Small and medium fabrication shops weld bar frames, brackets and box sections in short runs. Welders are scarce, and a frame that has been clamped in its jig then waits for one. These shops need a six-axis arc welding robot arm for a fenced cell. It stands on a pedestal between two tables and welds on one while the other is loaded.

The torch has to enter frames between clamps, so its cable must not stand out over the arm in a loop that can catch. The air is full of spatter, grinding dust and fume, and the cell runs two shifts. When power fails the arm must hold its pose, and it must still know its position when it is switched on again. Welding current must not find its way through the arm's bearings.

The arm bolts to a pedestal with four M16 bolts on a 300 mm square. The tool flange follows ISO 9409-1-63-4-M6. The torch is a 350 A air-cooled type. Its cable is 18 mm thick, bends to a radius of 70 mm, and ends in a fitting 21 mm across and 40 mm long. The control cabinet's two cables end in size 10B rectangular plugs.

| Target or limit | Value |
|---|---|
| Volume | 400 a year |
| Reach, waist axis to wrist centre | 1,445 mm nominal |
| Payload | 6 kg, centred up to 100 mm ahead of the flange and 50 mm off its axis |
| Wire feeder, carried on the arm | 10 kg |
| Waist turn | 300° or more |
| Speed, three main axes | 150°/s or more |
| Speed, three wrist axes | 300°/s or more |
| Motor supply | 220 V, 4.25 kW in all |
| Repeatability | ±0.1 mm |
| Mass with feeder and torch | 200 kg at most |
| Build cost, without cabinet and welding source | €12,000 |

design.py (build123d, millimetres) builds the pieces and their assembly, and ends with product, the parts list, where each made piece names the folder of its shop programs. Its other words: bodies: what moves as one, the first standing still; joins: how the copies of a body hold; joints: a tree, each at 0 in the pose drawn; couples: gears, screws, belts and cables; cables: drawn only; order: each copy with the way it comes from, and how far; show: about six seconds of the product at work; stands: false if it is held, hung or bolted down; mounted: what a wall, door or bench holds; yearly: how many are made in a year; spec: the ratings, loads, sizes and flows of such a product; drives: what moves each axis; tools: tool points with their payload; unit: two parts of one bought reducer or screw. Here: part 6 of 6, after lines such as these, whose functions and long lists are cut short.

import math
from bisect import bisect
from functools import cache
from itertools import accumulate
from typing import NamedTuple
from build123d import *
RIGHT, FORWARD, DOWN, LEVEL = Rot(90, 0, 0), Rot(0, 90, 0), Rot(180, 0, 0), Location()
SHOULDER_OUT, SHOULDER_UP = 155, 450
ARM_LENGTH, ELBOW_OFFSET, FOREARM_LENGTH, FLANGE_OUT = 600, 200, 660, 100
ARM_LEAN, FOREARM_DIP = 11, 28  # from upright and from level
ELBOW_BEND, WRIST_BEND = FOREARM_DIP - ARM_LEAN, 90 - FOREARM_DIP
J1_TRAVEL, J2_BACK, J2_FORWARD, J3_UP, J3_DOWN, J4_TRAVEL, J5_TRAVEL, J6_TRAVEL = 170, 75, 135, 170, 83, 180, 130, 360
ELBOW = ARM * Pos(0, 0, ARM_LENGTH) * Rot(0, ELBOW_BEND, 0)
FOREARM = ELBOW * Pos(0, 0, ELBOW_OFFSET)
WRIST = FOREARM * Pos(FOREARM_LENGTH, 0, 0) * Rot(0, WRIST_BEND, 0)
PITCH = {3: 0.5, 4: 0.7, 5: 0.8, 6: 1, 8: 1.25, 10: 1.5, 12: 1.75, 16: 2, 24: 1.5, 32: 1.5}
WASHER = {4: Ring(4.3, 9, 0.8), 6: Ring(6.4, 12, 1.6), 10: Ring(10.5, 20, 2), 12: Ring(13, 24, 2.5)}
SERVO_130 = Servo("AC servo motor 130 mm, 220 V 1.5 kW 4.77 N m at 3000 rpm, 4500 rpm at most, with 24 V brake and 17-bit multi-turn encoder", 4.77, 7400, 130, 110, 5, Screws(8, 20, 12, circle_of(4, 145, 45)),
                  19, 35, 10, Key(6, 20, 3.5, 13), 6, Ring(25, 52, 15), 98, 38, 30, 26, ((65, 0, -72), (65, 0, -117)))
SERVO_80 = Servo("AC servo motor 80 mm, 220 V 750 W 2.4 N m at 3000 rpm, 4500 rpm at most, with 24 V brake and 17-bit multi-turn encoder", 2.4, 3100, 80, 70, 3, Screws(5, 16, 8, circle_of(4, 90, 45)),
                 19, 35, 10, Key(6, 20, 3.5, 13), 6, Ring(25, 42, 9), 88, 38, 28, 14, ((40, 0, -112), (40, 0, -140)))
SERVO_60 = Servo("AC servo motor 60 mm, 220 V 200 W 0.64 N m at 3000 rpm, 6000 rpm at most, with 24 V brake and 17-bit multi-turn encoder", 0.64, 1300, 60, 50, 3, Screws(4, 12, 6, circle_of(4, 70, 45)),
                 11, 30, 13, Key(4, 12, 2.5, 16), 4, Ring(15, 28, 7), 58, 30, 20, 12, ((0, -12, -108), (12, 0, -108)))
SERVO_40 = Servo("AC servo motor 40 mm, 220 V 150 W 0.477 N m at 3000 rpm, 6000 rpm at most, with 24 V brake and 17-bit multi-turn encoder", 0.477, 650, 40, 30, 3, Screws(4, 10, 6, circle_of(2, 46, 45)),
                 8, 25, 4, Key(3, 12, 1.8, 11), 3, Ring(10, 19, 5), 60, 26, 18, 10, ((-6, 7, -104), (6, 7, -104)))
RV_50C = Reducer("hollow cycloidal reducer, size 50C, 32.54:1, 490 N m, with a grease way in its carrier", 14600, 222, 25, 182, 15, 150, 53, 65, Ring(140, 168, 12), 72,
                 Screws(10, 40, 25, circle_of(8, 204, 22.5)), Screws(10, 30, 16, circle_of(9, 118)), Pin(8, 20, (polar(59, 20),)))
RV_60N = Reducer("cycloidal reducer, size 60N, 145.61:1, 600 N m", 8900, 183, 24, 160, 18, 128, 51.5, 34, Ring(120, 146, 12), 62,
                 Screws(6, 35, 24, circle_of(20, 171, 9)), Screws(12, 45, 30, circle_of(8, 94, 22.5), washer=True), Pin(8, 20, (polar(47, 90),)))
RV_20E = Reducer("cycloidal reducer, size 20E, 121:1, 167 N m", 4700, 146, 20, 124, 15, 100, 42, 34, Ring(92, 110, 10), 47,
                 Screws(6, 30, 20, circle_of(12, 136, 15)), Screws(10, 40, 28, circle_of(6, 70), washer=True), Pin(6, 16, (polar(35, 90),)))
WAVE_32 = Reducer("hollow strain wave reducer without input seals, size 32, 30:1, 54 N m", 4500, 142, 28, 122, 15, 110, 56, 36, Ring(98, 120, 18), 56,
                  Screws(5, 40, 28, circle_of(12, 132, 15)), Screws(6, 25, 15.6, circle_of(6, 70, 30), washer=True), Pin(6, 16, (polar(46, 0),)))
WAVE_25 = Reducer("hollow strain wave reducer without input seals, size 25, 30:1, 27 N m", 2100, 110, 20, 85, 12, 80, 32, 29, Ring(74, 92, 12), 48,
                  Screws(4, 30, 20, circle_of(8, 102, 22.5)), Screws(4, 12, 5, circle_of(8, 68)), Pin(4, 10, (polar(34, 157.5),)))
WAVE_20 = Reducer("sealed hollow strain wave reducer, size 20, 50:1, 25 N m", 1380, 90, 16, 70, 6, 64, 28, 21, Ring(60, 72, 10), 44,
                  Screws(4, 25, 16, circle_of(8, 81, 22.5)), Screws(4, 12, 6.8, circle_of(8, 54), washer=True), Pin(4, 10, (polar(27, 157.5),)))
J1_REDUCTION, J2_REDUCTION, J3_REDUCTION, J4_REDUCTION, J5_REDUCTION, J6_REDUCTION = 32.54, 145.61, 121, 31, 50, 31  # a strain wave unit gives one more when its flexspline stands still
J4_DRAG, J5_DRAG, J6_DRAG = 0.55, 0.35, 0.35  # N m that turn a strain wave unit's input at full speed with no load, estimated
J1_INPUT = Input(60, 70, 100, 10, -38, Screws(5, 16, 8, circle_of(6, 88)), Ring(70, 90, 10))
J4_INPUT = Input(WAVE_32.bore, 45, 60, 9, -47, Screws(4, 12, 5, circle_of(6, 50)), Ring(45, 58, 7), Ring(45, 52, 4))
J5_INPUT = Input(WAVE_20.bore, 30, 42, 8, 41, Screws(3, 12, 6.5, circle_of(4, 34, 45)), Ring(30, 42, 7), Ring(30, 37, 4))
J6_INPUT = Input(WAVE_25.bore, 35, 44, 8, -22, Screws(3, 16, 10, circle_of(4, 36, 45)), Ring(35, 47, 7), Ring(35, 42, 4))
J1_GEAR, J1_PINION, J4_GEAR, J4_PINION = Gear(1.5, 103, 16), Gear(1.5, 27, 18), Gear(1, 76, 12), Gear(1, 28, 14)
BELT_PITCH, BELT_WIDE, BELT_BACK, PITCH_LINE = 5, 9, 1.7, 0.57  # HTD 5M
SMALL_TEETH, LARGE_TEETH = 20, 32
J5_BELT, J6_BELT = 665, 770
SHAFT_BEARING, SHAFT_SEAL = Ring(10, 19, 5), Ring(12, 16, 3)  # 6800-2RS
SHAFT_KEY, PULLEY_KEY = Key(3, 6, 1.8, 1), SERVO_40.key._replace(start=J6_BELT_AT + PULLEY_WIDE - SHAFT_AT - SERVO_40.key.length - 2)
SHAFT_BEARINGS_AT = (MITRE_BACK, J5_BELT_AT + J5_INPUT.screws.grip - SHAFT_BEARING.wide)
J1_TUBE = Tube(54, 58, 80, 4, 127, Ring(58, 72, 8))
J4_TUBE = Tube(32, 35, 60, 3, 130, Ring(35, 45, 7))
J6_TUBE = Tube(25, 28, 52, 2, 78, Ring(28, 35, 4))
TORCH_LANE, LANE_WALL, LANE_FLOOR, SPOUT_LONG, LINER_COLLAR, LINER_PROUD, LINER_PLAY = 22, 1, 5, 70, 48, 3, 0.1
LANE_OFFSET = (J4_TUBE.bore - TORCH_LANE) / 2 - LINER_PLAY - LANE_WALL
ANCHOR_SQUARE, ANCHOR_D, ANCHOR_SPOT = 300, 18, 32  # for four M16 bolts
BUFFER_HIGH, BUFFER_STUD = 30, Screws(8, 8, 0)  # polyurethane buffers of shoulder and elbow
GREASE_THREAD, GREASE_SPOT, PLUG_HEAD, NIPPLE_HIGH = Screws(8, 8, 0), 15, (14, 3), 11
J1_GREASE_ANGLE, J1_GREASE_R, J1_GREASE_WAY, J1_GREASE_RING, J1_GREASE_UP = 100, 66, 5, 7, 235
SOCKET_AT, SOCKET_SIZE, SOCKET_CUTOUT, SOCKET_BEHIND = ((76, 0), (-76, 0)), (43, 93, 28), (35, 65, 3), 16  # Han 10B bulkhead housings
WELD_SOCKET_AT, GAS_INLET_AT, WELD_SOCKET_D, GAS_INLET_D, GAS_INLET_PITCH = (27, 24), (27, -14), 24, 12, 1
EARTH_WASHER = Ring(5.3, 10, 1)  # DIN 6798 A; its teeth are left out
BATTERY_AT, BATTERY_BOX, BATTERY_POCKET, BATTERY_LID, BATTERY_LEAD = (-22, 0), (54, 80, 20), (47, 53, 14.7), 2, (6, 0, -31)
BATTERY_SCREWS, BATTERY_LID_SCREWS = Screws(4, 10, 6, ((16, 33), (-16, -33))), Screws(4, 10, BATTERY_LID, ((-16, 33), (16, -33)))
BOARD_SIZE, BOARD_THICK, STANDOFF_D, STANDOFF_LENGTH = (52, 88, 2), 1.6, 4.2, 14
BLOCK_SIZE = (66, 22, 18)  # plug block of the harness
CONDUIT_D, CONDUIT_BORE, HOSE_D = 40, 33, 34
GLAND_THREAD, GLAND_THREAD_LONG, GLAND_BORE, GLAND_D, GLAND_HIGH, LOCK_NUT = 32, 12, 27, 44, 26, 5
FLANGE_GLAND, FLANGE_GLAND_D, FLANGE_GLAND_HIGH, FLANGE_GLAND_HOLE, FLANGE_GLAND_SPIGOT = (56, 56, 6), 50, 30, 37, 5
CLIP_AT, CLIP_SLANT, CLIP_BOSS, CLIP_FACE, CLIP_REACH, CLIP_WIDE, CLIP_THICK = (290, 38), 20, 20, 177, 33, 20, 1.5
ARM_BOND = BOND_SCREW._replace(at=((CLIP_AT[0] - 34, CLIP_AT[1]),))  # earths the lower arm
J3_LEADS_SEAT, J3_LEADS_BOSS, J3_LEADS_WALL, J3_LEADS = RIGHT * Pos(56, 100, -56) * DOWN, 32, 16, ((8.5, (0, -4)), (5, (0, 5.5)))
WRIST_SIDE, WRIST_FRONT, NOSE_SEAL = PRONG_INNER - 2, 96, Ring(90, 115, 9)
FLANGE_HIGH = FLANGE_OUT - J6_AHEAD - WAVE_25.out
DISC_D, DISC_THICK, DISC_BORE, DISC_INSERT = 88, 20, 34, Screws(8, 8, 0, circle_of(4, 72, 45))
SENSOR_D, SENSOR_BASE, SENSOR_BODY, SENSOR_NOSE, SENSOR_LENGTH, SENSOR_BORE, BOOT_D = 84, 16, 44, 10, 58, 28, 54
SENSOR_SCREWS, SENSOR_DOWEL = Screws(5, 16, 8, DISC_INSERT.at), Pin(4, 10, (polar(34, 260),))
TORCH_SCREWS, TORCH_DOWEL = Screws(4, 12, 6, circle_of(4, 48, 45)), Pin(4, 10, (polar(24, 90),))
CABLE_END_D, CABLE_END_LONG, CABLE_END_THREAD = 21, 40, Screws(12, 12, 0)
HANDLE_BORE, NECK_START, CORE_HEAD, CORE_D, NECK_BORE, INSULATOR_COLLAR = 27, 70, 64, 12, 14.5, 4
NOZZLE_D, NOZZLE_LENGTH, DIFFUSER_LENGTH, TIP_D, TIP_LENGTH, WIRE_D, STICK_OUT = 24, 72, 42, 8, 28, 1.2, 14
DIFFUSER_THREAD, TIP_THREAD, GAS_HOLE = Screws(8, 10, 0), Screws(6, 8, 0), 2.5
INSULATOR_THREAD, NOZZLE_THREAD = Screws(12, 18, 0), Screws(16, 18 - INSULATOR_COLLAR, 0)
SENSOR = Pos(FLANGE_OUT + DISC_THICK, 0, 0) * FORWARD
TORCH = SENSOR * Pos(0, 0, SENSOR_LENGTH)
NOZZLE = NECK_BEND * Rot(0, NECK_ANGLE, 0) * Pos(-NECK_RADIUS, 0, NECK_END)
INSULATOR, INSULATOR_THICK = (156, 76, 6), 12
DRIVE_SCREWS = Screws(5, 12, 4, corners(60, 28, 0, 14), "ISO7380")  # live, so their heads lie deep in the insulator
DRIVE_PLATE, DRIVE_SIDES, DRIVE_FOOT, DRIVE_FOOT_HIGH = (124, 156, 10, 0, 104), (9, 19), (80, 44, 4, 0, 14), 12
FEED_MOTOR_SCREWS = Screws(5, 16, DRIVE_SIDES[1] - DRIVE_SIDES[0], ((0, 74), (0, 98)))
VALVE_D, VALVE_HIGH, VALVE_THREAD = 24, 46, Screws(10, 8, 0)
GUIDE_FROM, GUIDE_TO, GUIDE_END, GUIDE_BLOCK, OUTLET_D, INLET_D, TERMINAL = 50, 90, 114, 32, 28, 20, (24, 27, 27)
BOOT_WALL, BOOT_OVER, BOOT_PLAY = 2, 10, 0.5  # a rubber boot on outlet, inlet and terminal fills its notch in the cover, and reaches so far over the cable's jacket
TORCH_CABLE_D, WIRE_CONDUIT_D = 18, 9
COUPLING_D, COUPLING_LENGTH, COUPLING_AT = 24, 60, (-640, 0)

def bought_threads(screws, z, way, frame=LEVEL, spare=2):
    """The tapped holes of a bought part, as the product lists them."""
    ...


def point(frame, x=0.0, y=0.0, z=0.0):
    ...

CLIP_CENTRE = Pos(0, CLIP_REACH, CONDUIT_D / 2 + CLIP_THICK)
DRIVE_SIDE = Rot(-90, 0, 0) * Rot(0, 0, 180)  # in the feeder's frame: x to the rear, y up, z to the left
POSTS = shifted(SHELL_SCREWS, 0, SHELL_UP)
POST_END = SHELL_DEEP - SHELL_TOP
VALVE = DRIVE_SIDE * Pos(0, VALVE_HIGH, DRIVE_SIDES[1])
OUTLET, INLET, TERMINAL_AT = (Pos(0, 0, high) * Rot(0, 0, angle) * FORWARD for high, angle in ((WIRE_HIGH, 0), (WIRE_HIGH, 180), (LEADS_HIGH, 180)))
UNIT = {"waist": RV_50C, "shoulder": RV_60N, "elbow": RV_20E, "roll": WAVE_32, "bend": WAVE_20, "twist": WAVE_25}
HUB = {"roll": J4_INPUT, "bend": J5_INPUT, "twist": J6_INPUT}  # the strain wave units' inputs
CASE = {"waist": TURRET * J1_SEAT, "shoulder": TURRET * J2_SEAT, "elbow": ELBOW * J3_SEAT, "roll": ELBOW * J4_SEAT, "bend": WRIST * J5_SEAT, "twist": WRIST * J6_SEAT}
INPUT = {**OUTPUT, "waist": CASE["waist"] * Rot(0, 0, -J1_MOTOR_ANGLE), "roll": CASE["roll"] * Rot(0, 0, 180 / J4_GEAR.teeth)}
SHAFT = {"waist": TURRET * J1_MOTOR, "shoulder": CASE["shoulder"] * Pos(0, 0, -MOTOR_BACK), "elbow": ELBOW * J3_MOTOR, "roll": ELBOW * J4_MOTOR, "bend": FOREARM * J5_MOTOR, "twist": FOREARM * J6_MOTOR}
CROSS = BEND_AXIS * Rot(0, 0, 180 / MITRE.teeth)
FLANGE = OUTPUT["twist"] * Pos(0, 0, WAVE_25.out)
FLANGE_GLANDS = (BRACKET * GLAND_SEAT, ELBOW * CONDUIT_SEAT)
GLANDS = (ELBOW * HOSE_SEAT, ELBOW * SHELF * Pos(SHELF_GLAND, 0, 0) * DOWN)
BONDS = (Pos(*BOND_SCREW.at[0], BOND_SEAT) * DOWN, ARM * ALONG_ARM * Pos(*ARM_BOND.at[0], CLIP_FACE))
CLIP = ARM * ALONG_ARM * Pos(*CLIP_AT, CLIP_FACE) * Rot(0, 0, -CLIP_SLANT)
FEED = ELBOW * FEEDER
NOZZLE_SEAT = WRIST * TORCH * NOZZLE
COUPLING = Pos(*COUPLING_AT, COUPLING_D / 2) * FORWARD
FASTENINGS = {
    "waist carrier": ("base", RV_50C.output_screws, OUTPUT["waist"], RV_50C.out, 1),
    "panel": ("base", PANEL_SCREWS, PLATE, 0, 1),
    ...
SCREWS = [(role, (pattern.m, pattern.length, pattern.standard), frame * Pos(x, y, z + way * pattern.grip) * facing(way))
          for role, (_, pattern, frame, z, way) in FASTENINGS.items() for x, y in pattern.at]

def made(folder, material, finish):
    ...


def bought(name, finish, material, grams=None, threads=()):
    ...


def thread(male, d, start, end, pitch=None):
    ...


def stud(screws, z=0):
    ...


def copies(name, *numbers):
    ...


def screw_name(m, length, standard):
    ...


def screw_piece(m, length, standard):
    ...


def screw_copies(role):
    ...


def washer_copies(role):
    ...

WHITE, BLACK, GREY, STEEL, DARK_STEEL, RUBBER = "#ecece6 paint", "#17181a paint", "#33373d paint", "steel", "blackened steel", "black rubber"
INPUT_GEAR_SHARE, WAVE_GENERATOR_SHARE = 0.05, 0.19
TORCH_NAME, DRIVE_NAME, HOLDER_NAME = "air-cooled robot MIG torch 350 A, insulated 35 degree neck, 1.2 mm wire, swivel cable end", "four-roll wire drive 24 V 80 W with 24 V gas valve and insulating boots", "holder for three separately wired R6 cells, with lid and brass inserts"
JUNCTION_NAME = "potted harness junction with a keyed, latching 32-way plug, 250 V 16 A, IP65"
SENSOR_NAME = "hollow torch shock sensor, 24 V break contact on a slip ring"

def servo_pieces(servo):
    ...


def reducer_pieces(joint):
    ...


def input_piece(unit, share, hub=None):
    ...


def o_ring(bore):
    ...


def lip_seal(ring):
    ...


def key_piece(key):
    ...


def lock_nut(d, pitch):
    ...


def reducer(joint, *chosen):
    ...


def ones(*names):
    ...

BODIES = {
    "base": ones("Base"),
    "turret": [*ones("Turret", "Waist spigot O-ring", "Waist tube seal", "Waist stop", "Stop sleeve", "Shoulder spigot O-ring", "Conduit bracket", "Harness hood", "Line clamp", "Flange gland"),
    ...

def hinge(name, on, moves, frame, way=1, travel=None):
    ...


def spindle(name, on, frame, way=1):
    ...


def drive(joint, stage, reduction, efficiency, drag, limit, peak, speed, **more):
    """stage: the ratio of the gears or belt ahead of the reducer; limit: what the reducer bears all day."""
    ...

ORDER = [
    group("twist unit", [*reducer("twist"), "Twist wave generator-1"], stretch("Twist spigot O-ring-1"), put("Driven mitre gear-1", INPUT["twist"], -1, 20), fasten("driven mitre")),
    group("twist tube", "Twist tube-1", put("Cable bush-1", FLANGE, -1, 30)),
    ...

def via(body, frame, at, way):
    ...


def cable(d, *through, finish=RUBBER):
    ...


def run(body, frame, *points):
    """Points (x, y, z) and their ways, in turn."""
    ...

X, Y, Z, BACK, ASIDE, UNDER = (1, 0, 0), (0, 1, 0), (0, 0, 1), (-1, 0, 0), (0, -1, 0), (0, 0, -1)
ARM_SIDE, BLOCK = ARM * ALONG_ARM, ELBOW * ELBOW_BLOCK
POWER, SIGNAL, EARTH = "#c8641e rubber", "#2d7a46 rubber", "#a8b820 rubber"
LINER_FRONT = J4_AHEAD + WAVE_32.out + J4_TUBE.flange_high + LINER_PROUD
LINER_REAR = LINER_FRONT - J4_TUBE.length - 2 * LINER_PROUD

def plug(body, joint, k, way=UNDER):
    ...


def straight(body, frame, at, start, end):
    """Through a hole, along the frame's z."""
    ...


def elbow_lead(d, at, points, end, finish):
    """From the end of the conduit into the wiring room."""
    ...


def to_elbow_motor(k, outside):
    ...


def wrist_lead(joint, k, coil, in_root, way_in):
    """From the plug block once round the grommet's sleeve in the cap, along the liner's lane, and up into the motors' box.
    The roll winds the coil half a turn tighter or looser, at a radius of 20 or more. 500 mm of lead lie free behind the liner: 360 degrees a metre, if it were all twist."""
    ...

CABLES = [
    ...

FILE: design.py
    # One conduit goes up the arm
    # Nothing slides: it has a free loop of 900 for the shoulder and one of 770 for the elbow, and each keeps a radius of 120 over its joint's whole travel
    cable(CONDUIT_D, *straight("turret", FLANGE_GLANDS[0], (0, 0), FLANGE_GLAND_HIGH / 2, FLANGE_GLAND_HIGH),
          *run("turret", LEVEL, (-158, -259, 293), (0.9, -0.9, -0.4), (-40, -321, 289), (1, -0.2, 0.3), (81, -305, 375), (0.7, 0.4, 1)),
          via("lower arm", LEVEL, (120, -222, 565), (0, 0.3, 0.9)), via("lower arm", CLIP * CLIP_CENTRE, (0, 0, 0), X),
          *run("lower arm", ARM_SIDE, (414, 39, 247), (1, -0.2, 1), (515, -4, 371), (1, -0.6, 0.8)),
          *run("elbow housing", ARM_SIDE, (604, -65, 395), (1, -0.8, -0.2), (671, -124, 345), (0.6, -0.6, -1), (695, -151, 244), (0, 0, -1)),
          *straight("elbow housing", FLANGE_GLANDS[1], (0, 0), FLANGE_GLAND_HIGH, FLANGE_GLAND_HIGH / 2)),
    # Both ends of the welding line's hose move with the elbow, so no joint bends it; it passes on the side away from the lower arm
    cable(HOSE_D, *straight("elbow housing", GLANDS[0], (0, 0), GLAND_HIGH / 2, GLAND_HIGH),
          *run("elbow housing", ELBOW, (69, 194, 57), (-0.7, 0.9, -1), (-101, 146, -141), (-0.9, -0.9, -1), (-234, 34, -174), (-1, -0.6, 0.5)),
          *straight("elbow housing", GLANDS[1], (0, 0), GLAND_HIGH, GLAND_HIGH / 2)),
    cable(4, via("lower arm", CLIP * CLIP_CENTRE, (-CLIP_WIDE, -CONDUIT_D / 2 + 2, 0), (-0.4, -0.9, -0.2)), via("lower arm", BONDS[1], (0, 0, EARTH_WASHER.wide + ARM_BOND.m), (-0.5, -0.6, -0.6)), finish=EARTH),
    elbow_lead(J3_LEADS[0][0], (-9.5, -7), ((80, -15, 103), (-0.6, 1, -0.1)), to_elbow_motor(0, ((51, 76, 90), (-0.6, 1, -0.7), (37, 87, 71), (-0.7, 0.1, -1))), POWER),
    elbow_lead(J3_LEADS[1][0], (-4, 2), (), to_elbow_motor(1, ()), SIGNAL),
    elbow_lead(6.5, (-12, 2), ((76, -23, 110), (-0.9, 1, 0), (36, 23, 119), (-0.9, 0.7, 0.5), (4, 37, 127), (-1, -0.1, 0.2), (-15, 25, 136), (-0.5, -1, 0.5), (-13, 1, 145), (0.7, -1, 0.3)), [plug("elbow housing", "roll", 0)], POWER),
    elbow_lead(5, (-9, 9.5), ((80, -32, 120), (-0.9, 0.6, 0.2), (37, -36, 138), (-1, -0.4, 0.5), (-4, -40, 147), (-0.9, 0.7, -0.1), (-12, -17, 141), (0.3, 1, -0.3)), [plug("elbow housing", "roll", 1)], SIGNAL),
    elbow_lead(8, (-1, 12), ((121, -6, 112), (0, 1, -0.3), (116, 38, 131), (-0.1, 0.5, 0.9)), [via("elbow housing", BLOCK, (27, BLOCK_SIZE[1] / 2, 12), (-0.3, -1, 0))], POWER),
    elbow_lead(6.5, (7.5, 10.5), ((127, -12, 107), (0.1, 1, -0.4), (125, 32, 119), (-0.1, 0.6, 1), (123, 55, 178), (-0.1, 0.2, 1)), [via("elbow housing", BLOCK, (BLOCK_SIZE[0] / 2, 5, 12), (-1, -0.6, 0))], SIGNAL),
    wrist_lead("bend", 0, ((30, 30, 241), (-0.7, 1, -0.5), (-4, 55, 179), (-0.5, -0.4, -1), (-18, -14, 147), (0.3, -1, 0), (2, -59, 188), (0.3, -0.1, 1), (52, -28, 239), (1, 0.8, -0.1)),
               ((330, 22, 12), (0.9, 0.6, 0.1)), (1, -0.3, -1)),
    wrist_lead("bend", 1, ((36, -7, 253), (-0.9, 1, -0.1), (-1, 59, 201), (-0.5, 0, -1), (-20, 14, 157), (0, -1, -0.2), (5, -53, 188), (0.6, -0.4, 1), (52, -37, 238), (1, 0.8, 0.2)),
               ((321, 9, 10), (1, 0.6, 0.1)), (1, -0.6, -0.8)),
    wrist_lead("twist", 0, ((14, 32, 245), (-1, 0.7, -0.7), (-18, 47, 189), (-0.2, -0.4, -0.8), (-20, -24, 164), (0.1, -0.9, 0.3), (-3, -55, 214), (0.4, 0.2, 1), (40, -8, 247), (0.9, 0.8, -0.2)),
               ((330, 29, 15), (1, 0.6, 0.3)), (-1, 0, -0.8)),
    wrist_lead("twist", 1, ((37, 11, 258), (-1, 0.2, -0.3), (-9, 42, 216), (-0.2, 0.3, -1), (-12, 26, 160), (0, -1, -0.7), (-13, -35, 160), (0.1, -1, 0.6), (6, -56, 214), (0.6, 0.3, 1), (51, -16, 232), (0.9, 1, -0.5)),
               ((329, 29, 21), (1, 0.2, 0.3)), (-1, -0.6, -1)),
    # The torch cable sweeps freely from the liner to the wrist: its 520 mm keep a radius of 70 or more to both ends of the bend's travel, where 510 are needed
    cable(TORCH_CABLE_D, *straight("elbow housing", FEED * OUTLET, (0, 0), GUIDE_END, GUIDE_END + BOOT_OVER),
          *run("forearm", FOREARM, (LINER_REAR - SPOUT_LONG, 0, -LANE_OFFSET), X, (LINER_FRONT, 0, -LANE_OFFSET), X),
          *run("forearm", FOREARM, (365, -15, -31), (0.9, -0.3, -0.1), (448, -38, 6), (0.8, -0.1, 1), (538, -38, 94), (1, 0.2, 0.3), (620, -16, 76), (1, 0.4, -0.9)),
          via("wrist", WRIST, (12, 0, 0), X), via("flange", WRIST * TORCH, (0, 0, 0), Z)),
    cable(2.5, *run("flange", WRIST * SENSOR, (0, 0, 0), Z, (SENSOR_BORE / 2, 0, SENSOR_BORE / 2), X), finish=SIGNAL),
    cable(WIRE_CONDUIT_D, *straight("elbow housing", FEED * INLET, (0, 0), GUIDE_END, GUIDE_END + BOOT_OVER), via("elbow housing", FEED, (-174, -3, 91), (-1, 0.2, -1)),
          via("elbow housing", LEVEL, (-75, 0, 1245), (-0.68, 0, -0.73)), via("turret", LEVEL, (-450, 0, 780), (-0.47, 0, -0.88)), via("base", LEVEL, (-500, 0, 130), UNDER), via("base", COUPLING, (0, 0, COUPLING_LENGTH), UNDER)),
]


# ---------------------------------------------------------------- the show
def reach_to(out, side, up):
    """The joints' values that shift the wrist so far from where it stands, with the torch's aim unchanged."""
    x, y, z = WRIST.position + Vector(out, side, up)
    waist, r, high, fore = math.degrees(math.atan2(y, x)), math.hypot(x, y) - SHOULDER_OUT, z - SHOULDER_UP, math.hypot(FOREARM_LENGTH, ELBOW_OFFSET)
    span = math.hypot(r, high)
    lean = math.atan2(r, high) - math.acos((ARM_LENGTH ** 2 + span ** 2 - fore ** 2) / (2 * ARM_LENGTH * span))
    dip = math.degrees(math.atan2(ARM_LENGTH * math.cos(lean) - high, r - ARM_LENGTH * math.sin(lean)) + math.atan2(ELBOW_OFFSET, FOREARM_LENGTH))
    values = {"waist": waist, "shoulder": math.degrees(lean) - ARM_LEAN, "elbow": dip - math.degrees(lean) - ELBOW_BEND, "roll": 0, "bend": FOREARM_DIP - dip, "twist": waist}
    return {joint: round(value, 1) for joint, value in values.items()}


SHOW = [
    *({"move": reach_to(0, side, 0), "seconds": 0.4, "steady": True} for side in (100, 200, 300)),
    *({"move": reach_to(out, 300, 0), "seconds": 0.4, "steady": True} for out in (100, 200)),
    {"move": reach_to(100, 300, 250), "seconds": 0.6},
    {"move": {"waist": -100, "shoulder": -20, "elbow": -10, "roll": 70, "bend": -20, "twist": -360}, "seconds": 1.4},
    {"move": reach_to(-WRIST.position.X - 150, -950, 0) | {"twist": -180}, "seconds": 0.8},
    {"move": reach_to(-100, -300, 250), "seconds": 0.9},
    {"move": reach_to(0, 0, 0), "seconds": 0.7},
]

product = {
    "name": "Six-axis arc welding robot",
    "yearly": 400,
    "pieces": {
        "Base": made("base", "cast iron", GREY),
        "Turret": made("turret", "ductile iron", WHITE),
        # The A356 castings are solution treated and aged to T6 before they are milled, which no step lists
        "Lower arm": made("lower_arm", "aluminium A356", WHITE),
        "Elbow housing": made("elbow_housing", "aluminium A356", WHITE),
        "Elbow cap": made("elbow_cap", "aluminium A356", WHITE),
        "Forearm": made("forearm", "aluminium A356", WHITE),
        "Belt cover": made("belt_cover", "aluminium A356", WHITE),
        "Wrist body": made("wrist_body", "aluminium A356", WHITE),
        "Waist gear": made("waist_gear", "case-hardening steel 16MnCr5", STEEL),
        "Waist pinion": made("waist_pinion", "case-hardening steel 16MnCr5", STEEL),
        "Roll gear": made("roll_gear", "case-hardening steel 16MnCr5", STEEL),
        "Roll pinion": made("roll_pinion", "case-hardening steel 16MnCr5", STEEL),
        "Small pulley": made("small_pulley", "aluminium 6061-T6", "aluminium"),
        "Large pulley": made("large_pulley", "aluminium 6061-T6", "aluminium"),
        "Twist pulley": made("twist_pulley", "aluminium 6061-T6", "aluminium"),
        "Quill": made("quill", "steel C45", STEEL),
        "Cross shaft": made("cross_shaft", "alloy steel 42CrMo4", STEEL),
        "Waist stop": made("waist_stop", "structural steel S355", DARK_STEEL),
        "Waist tube": made("waist_tube", "steel C45", STEEL),
        "Roll tube": made("roll_tube", "steel C45", STEEL),
        "Roll liner": made("roll_liner", "PA12", "black plastic"),
        "Twist tube": made("twist_tube", "steel C45", STEEL),
        "Tool flange": made("tool_flange", "alloy steel 42CrMo4", DARK_STEEL),
        "Insulating disc": made("insulating_disc", "phenolic laminate", "#2a2420 plastic"),
        "Feeder insulator": made("feeder_insulator", "phenolic laminate", "#2a2420 plastic"),
        "Connector panel": made("connector_panel", "mild steel S235", GREY),
        "Harness hood": made("harness_hood", "steel DC01", BLACK),
        "Conduit bracket": made("conduit_bracket", "mild steel S235", BLACK),
        "Feeder shelf": made("feeder_shelf", "mild steel S235", BLACK),
        "Hub cover": made("hub_cover", "aluminium 5052-H32", WHITE),
        "Shoulder cover": made("shoulder_cover", "aluminium 5052-H32", WHITE),
        "Motor lid": made("motor_lid", "aluminium 5052-H32", WHITE),
        "Motor plate": made("motor_plate", "mild steel S235", "zinc steel"),
        "Waist washer": made("waist_washer", "mild steel S235", DARK_STEEL),
        "End washer": made("end_washer", "mild steel S235", DARK_STEEL),
        "Pulley washer": made("pulley_washer", "mild steel S235", DARK_STEEL),
        "Belt flange": made("belt_flange", "mild steel S235", "zinc steel"),
        "Panel gasket": made("panel_gasket", "rubber NBR", RUBBER),
        "Cover gasket": made("cover_gasket", "rubber NBR", RUBBER),
        "Lid gasket": made("lid_gasket", "rubber NBR", RUBBER),
        "Right feeder cover": made("right_feeder_cover", "ABS V0", "#17181a plastic"),
        "Left feeder cover": made("left_feeder_cover", "ABS V0", "#17181a plastic"),
        "Battery board": made("battery_board", "FR4", "#1d6b3a plastic"),
        **{name: piece for size in (SERVO_130, SERVO_80, SERVO_60, SERVO_40) for name, piece in servo_pieces(size).items()},
        **{name: piece for joint in UNIT for name, piece in reducer_pieces(joint).items()},
        "Waist centre gear": input_piece(RV_50C, INPUT_GEAR_SHARE, J1_INPUT),
        "Waist centre bearing": bought(RV_50C.name, STEEL, "steel"),
        "Shoulder input gear": input_piece(RV_60N, INPUT_GEAR_SHARE / 2),
        "Elbow input gear": input_piece(RV_20E, INPUT_GEAR_SHARE),
        "Roll wave generator": input_piece(WAVE_32, WAVE_GENERATOR_SHARE, J4_INPUT),
        "Bend wave generator": input_piece(WAVE_20, WAVE_GENERATOR_SHARE, J5_INPUT),
        "Twist wave generator": input_piece(WAVE_25, WAVE_GENERATOR_SHARE, J6_INPUT),
        "Driving mitre gear": bought("hardened and ground mitre gear, module 1.5, 36 teeth, bored 10 with keyway", STEEL, "steel"),
        "Driven mitre gear": bought("hardened and ground mitre ring gear, module 1.5, 36 teeth", STEEL, "steel"),
        "Bend belt": bought(f"toothed belt HTD {J5_BELT}-5M-{BELT_WIDE}", RUBBER, "rubber CR"),
        "Twist belt": bought(f"toothed belt HTD {J6_BELT}-5M-{BELT_WIDE}", RUBBER, "rubber CR"),
        "Bearing inner ring": {"bought": "BEARING 6800-2RS"},
        "Bearing outer ring": {"bought": "BEARING 6800-2RS"},
        "Grease way O-ring": o_ring(J1_GREASE_RING),
        "Waist tube seal": lip_seal(J1_TUBE.seal),
        "Roll tube seal": lip_seal(J4_TUBE.seal),
        "Twist tube seal": lip_seal(J6_TUBE.seal),
        "Nose seal": lip_seal(NOSE_SEAL),
        "Cross shaft seal": lip_seal(SHAFT_SEAL),
        "Key 6x6": key_piece(SERVO_130.key),
        "Key 4x4": key_piece(SERVO_60.key),
        "Key 3x3": key_piece(SHAFT_KEY),
        "Pulley key": key_piece(PULLEY_KEY),
        **{f"Dowel {pin.d}x{pin.length}": {"bought": f"ISO2338 {pin.d}x{pin.length}"} for pin in (RV_50C.dowel, RV_20E.dowel, TORCH_DOWEL)},
        **{screw_name(*size): screw_piece(*size) for _, size, _ in SCREWS},
        "Earth washer": bought("serrated lock washer DIN 6798 A 5.3", "zinc steel", "steel"),
        **{f"Washer M{m}": {"bought": f"ISO7089 M{m}"} for m in WASHER},
        "Earth nut": {"bought": "ISO4032 M5"},
        "Standoff": {"bought": f"STANDOFF M3x{STANDOFF_LENGTH}"},
        "Buffer": bought("polyurethane buffer 40x30, 90 Shore A, between steel plates, with M8 stud", "#2b2b2b plastic", "steel", 85, [stud(BUFFER_STUD)]),
        "Shoulder buffer": bought("polyurethane buffer 50x30, 90 Shore A, between steel plates, with M8 stud", "#2b2b2b plastic", "steel", 130, [stud(BUFFER_STUD)]),
        "Stop sleeve": bought("polyurethane tube 22x27, 28 long", "#2b2b2b plastic", "TPU"),
        "Grease nipple": bought("grease nipple DIN 71412 A M8", "zinc steel", "steel", threads=[stud(GREASE_THREAD)]),
        "Vent plug": bought("screw plug M8 with a bonded seal", "zinc steel", "steel", threads=[stud(GREASE_THREAD)]),
        "Gland": bought("swivel conduit gland M32x1.5 for 34 mm conduit, with strain relief for its cores", "black plastic", "PA6", threads=[thread(True, GLAND_THREAD, 0, -GLAND_THREAD_LONG)]),
        "Flange gland": bought("swivel flange gland for 40 mm conduit, with its gasket and strain relief for its cores", "black plastic", "PA6"),
        "Line clamp": bought("split cable clamp, IP65, with a slit rubber insert for lines of 19, 16, 13, 8 and 6 mm", "black plastic", "PA6"),
        "Notch grommet": bought("slit drop-in grommet for an 11 and a 6 mm lead in a 16x32 notch", RUBBER, "rubber NBR"),
        **{f"Lock nut M{d}": lock_nut(d, pitch) for d, pitch in ((GLAND_THREAD, PITCH[GLAND_THREAD]), (WELD_SOCKET_D, PITCH[WELD_SOCKET_D]), (GAS_INLET_D, GAS_INLET_PITCH))},
        "Conduit clip": bought("rubber-lined pipe clip DIN 3016 40x20", "zinc steel", "steel"),
        "Grommet": bought("cable grommet with sleeve, 30 bore, for a 46 hole", RUBBER, "rubber NBR"),
        "Port plug": bought("oval blind grommet for an 84x36 slot", RUBBER, "rubber NBR"),
        "Cable bush": bought("barbed cable bush, 23 bore, for a 25 hole", "black plastic", "PA6"),
        "Waist bush": bought("barbed cable bush, 49 bore, for a 54 hole", "black plastic", "PA6"),
        "Drain plug": bought("barbed blind plug for a 9 hole", RUBBER, "rubber NBR"),
        "Elbow lead plug": bought("slit sealing plug for an 8.5 and a 5 mm lead in a 22 hole", RUBBER, "rubber NBR"),
        "Lead plug": bought("slit sealing plug for two 6 mm and two 5 mm leads in a 22 hole", RUBBER, "rubber NBR"),
        "Junction block": bought(JUNCTION_NAME, "black plastic", "PA6", 130),
        "Harness plug": bought(JUNCTION_NAME, "black plastic", "PA6", 70),
        "Plug block": bought("keyed harness connector block, 6 ports, 250 V 5 A", "black plastic", "PA6", 30),
        "Power socket": bought("Han 10B bulkhead connector with one lever, 9 crimp contacts 500 V 25 A, 23 of 10 A, earth and cable clamp", "#8d9296 paint", "aluminium", 180),
        "Signal socket": bought("Han 10B bulkhead connector with one lever, 42 crimp contacts 250 V 10 A, and cable clamp", "#8d9296 paint", "aluminium", 180),
        "Welding socket": bought("welding panel socket 70-95, 400 A, insulated", "black plastic", "brass", 110, [thread(True, WELD_SOCKET_D, 0, -SOCKET_BEHIND)]),
        "Gas inlet": bought("bulkhead gas coupling M12x1 for 8 mm hose", "brass", "brass", threads=[thread(True, GAS_INLET_D, 0, -SOCKET_BEHIND, GAS_INLET_PITCH)]),
        "Battery holder": bought(HOLDER_NAME, "black plastic", "ABS", threads=bought_threads(BATTERY_LID_SCREWS, BATTERY_BOX[2], 1)),
        "Battery lid": bought(HOLDER_NAME, "black plastic", "ABS"),
        "Cell": bought("primary lithium cell ER14505, 3.6 V 2.4 Ah", "#d8d8d8 plastic", "steel", 18),
        "Wire coupling": bought("insulated quick coupling for the wire conduit", "black plastic", "PA6"),
        "Shock sensor": bought(SENSOR_NAME, "aluminium", "aluminium", 520, bought_threads(TORCH_SCREWS, SENSOR_LENGTH, 1)),
        "Threaded insert": bought("threaded insert M5 in M8, 8 long", "brass", "brass", threads=[stud(DISC_INSERT, DISC_INSERT.length), thread(False, SENSOR_SCREWS.m, DISC_INSERT.length, 0)]),
        "Sensor boot": bought(SENSOR_NAME, RUBBER, "rubber CR", 30),
        "Torch handle": bought(TORCH_NAME, "aluminium", "aluminium"),
        "Torch neck": bought(TORCH_NAME, "chrome", "brass"),
        "Neck insulator": bought(TORCH_NAME, "white plastic", "PTFE"),
        "Neck core": bought(TORCH_NAME, "copper", "copper", threads=[*bought_threads(CABLE_END_THREAD, CABLE_END_LONG, -1, spare=1), *bought_threads(DIFFUSER_THREAD, 0, 1, NOZZLE, 1)]),
        "Torch cable end": bought(TORCH_NAME, "brass", "brass", threads=[thread(True, CABLE_END_THREAD.m, CABLE_END_LONG, CABLE_END_LONG + CABLE_END_THREAD.length)]),
        "Nozzle insulator": bought(TORCH_NAME, "#d8d2c0 plastic", "ceramic", threads=[stud(NOZZLE_THREAD, INSULATOR_THREAD.length), *bought_threads(INSULATOR_THREAD, 0, -1, spare=0)]),
        "Gas diffuser": bought(TORCH_NAME, "brass", "brass", threads=[stud(DIFFUSER_THREAD), stud(INSULATOR_THREAD, INSULATOR_THREAD.length), *bought_threads(TIP_THREAD, DIFFUSER_LENGTH, 1, spare=1)]),
        "Contact tip": bought(TORCH_NAME, "copper", "copper", threads=[stud(TIP_THREAD, DIFFUSER_LENGTH)]),
        "Gas nozzle": bought(TORCH_NAME, "copper", "copper", threads=[thread(False, NOZZLE_THREAD.m, INSULATOR_COLLAR, INSULATOR_THREAD.length - 3)]),
        "Wire drive": bought(DRIVE_NAME, "aluminium", "aluminium", 1100, [*bought_threads(DRIVE_SCREWS, INSULATOR_THICK, -1), *bought_threads(VALVE_THREAD, 0, 1, VALVE, 1),
                                                                          *(hole for side in (1, -1) for hole in bought_threads(POSTS, side * POST_END, side, DRIVE_SIDE))]),
        **{f"{end} boot": bought(DRIVE_NAME, RUBBER, "rubber CR") for end in ("Outlet", "Inlet", "Terminal")},
        "Feed roll": bought(DRIVE_NAME, STEEL, "steel"),
        "Feed motor": bought(DRIVE_NAME, BLACK, "steel", 900, bought_threads(FEED_MOTOR_SCREWS, DRIVE_SIDES[1], -1, DRIVE_SIDE)),
        "Gas valve": bought(DRIVE_NAME, "brass", "brass", 80, [stud(VALVE_THREAD)]),
    },

    "bodies": {body: [*pieces, *(copy for role, (its_body, *_) in FASTENINGS.items() if its_body == body for copy in screw_copies(role) + washer_copies(role))] for body, pieces in BODIES.items()},
    "joins": [
        # Seals are sold 0.2 over their bore, dowels are m6 in H7, the standoffs clinch, and the cable bushes and drain plugs have barbs; all are drawn at their nominal size
        *([seal, housing, "press"] for seal, housing in (ones("Waist tube seal", "Turret"), ones("Roll tube seal", "Elbow housing"), ones("Twist tube seal", "Wrist body"), ones("Nose seal", "Wrist body"),
                                                         ones("Cross shaft seal", "Quill"))),
        *([*reducer(joint, "main seal", "case"), "press"] for joint in ("waist", "shoulder", "elbow")),
        *([standoff, "Connector panel-1", "press"] for standoff in copies("Standoff", 1, 2, 3, 4)),
        ["Bearing outer ring-1", "Quill-1", "press"],
        ["Bearing outer ring-2", "Large pulley-1", "press"],
        *([ring, "Cross shaft-1", "press"] for ring in copies("Bearing inner ring", 1, 2)),
        *([pin, reducer(joint, "circular spline" if joint in HUB else "carrier")[0], "press"]
          for joint, pin in zip(UNIT, (*copies("Dowel 8x20", 1, 2), *copies("Dowel 6x16", 1, 2), *copies("Dowel 4x10", 1, 2)))),
        ["Dowel 6x16-3", "Tool flange-1", "press"],
        ["Dowel 4x10-3", "Insulating disc-1", "press"],
        ["Dowel 4x10-4", "Shock sensor-1", "press"],
        ["Roll tube-1", "Forearm-1", "glue"],  # retaining compound on its flange keeps it turning with the liner and the leads
        ["Stop sleeve-1", "Waist stop-1", "glue"],
        ["Cable bush-1", "Twist tube-1", "press"],
        ["Waist bush-1", "Waist tube-1", "press"],
        ["Waist bush-2", "Base-1", "press"],
        *([plug, "Base-1", "press"] for plug in copies("Drain plug", 1, 2, 3, 4)),
        ["Grommet-1", "Elbow cap-1", "snap"],
        *([plug, "Lower arm-1", "snap"] for plug in copies("Port plug", 1, 2)),
        ["Lead plug-1", "Forearm-1", "press"],
        ["Elbow lead plug-1", "Elbow housing-1", "press"],
    ],
    "joints": [
        # Each range is the axis's own; the controller also limits them together, so that torch and forearm miss base and floor
        hinge("waist", "base", "turret", CASE["waist"], -1, (-J1_TRAVEL, J1_TRAVEL)),
        hinge("shoulder", "turret", "lower arm", CASE["shoulder"], -1, (-J2_BACK - ARM_LEAN, J2_FORWARD - ARM_LEAN)),
        hinge("elbow", "lower arm", "elbow housing", CASE["elbow"], -1, (-J3_UP - ELBOW_BEND, J3_DOWN - ELBOW_BEND)),
        hinge("roll", "elbow housing", "forearm", CASE["roll"], 1, (-J4_TRAVEL, J4_TRAVEL)),
        hinge("bend", "forearm", "wrist", CASE["bend"], -1, (-J5_TRAVEL - WRIST_BEND, J5_TRAVEL - WRIST_BEND)),
        hinge("twist", "wrist", "flange", CASE["twist"], 1, (-J6_TRAVEL, J6_TRAVEL)),
        spindle("waist input", "turret", INPUT["waist"], -1),
        spindle("waist rotor", "turret", SHAFT["waist"], -1),
        spindle("shoulder rotor", "turret", SHAFT["shoulder"], -1),
        spindle("elbow rotor", "elbow housing", SHAFT["elbow"], -1),
        spindle("roll input", "elbow housing", INPUT["roll"]),
        spindle("roll rotor", "elbow housing", SHAFT["roll"]),
        spindle("bend input", "forearm", INPUT["bend"], -1),
        spindle("bend rotor", "forearm", SHAFT["bend"], -1),
        spindle("twist input", "wrist", INPUT["twist"]),
        spindle("cross shaft", "wrist", CROSS * Pos(0, 0, SHAFT_BEARINGS_AT[0])),
        spindle("twist rotor", "forearm", SHAFT["twist"]),
    ],
    "couples": [
        {"follows": "waist input", "drive": "waist", "ratio": -J1_REDUCTION, "between": ones("Waist centre gear", "Waist carrier"), "unit": True},
        {"follows": "waist rotor", "drive": "waist input", "ratio": -J1_GEAR.teeth / J1_PINION.teeth, "between": ones("Waist pinion", "Waist gear")},
        {"follows": "shoulder rotor", "drive": "shoulder", "ratio": J2_REDUCTION, "between": ones("Shoulder input gear", "Shoulder carrier"), "unit": True},
        {"follows": "elbow rotor", "drive": "elbow", "ratio": -J3_REDUCTION, "between": ones("Elbow input gear", "Elbow carrier"), "unit": True},
        {"follows": "roll input", "drive": "roll", "ratio": J4_REDUCTION, "between": ones("Roll wave generator", "Roll unit circular spline"), "unit": True},
        {"follows": "roll rotor", "drive": "roll input", "ratio": -J4_GEAR.teeth / J4_PINION.teeth, "between": ones("Roll pinion", "Roll gear")},
        {"follows": "bend input", "drive": "bend", "ratio": -J5_REDUCTION, "between": ones("Bend wave generator", "Bend unit flexspline"), "unit": True},
        {"follows": "bend rotor", "drive": "bend input", "between": ones("Small pulley", "Large pulley"), "belt": "Bend belt-1"},
        {"follows": "twist input", "drive": "twist", "ratio": J6_REDUCTION, "between": ones("Twist wave generator", "Twist unit circular spline"), "unit": True},
        {"follows": "cross shaft", "drive": "twist input", "ratio": -1, "between": ones("Driving mitre gear", "Driven mitre gear")},
        {"follows": "twist rotor", "drive": "cross shaft", "between": ["Small pulley-2", "Twist pulley-1"], "belt": "Twist belt-1"},
    ],
    "drives": [
        # At these speeds the motors turn 3,600, 3,800, 3,700, 4,600, 4,800 and 5,000 rpm, 84% of their top speeds or less.
        # Peaks are current limits: 2.3, 1.9, 1.7, 2.5, 2.0 and 2.0 times the motors' rating. The cycloidal reducers' drag is in their efficiency.
        drive("waist", J1_GEAR.teeth / J1_PINION.teeth, J1_REDUCTION, 0.8, 0, 490, 1100, 175),
        drive("shoulder", 1, J2_REDUCTION, 0.85, 0, 600, 1100, 155),
        drive("elbow", 1, J3_REDUCTION, 0.85, 0, 167, 412, 185),
        drive("roll", J4_GEAR.teeth / J4_PINION.teeth, J4_REDUCTION, 0.85, J4_DRAG, 54, 100, 330),
        drive("bend", LARGE_TEETH / SMALL_TEETH, J5_REDUCTION, 0.85, J5_DRAG, 25, 50, 360),
        drive("twist", LARGE_TEETH / SMALL_TEETH, J6_REDUCTION, 0.8, J6_DRAG, 27, 30, 600, **{"with": "bend"}),
    ],
    "tools": [{"on": "Tool flange-1", "at": point(FLANGE, z=FLANGE_HIGH), "payload_kg": 6}],
    "cables": CABLES,
    "order": ORDER,
    "show": SHOW,
    "stands": False,
    "mounted": ["Base-1"],
    "spec": {"grams": 155000, "volts": 220, "watts": 4250, "mates": [["Base-1", f"holes {ANCHOR_SQUARE}"], ["Tool flange-1", "PCD 63"]],
             "loads": [{"on": "Tool flange-1", "newtons": 60, "way": [0, 0, -1]}, {"on": "Feeder shelf-1", "newtons": 100, "way": [0, 0, -1]}],
             "flows": [{"of": "argon", "bar": 0.5, "in": point(WRIST * TORCH, z=2), "out": point(NOZZLE_SEAT, TIP_D / 2 + 1.5, 0, NOZZLE_LENGTH - 4), "bore": 2}]},
}
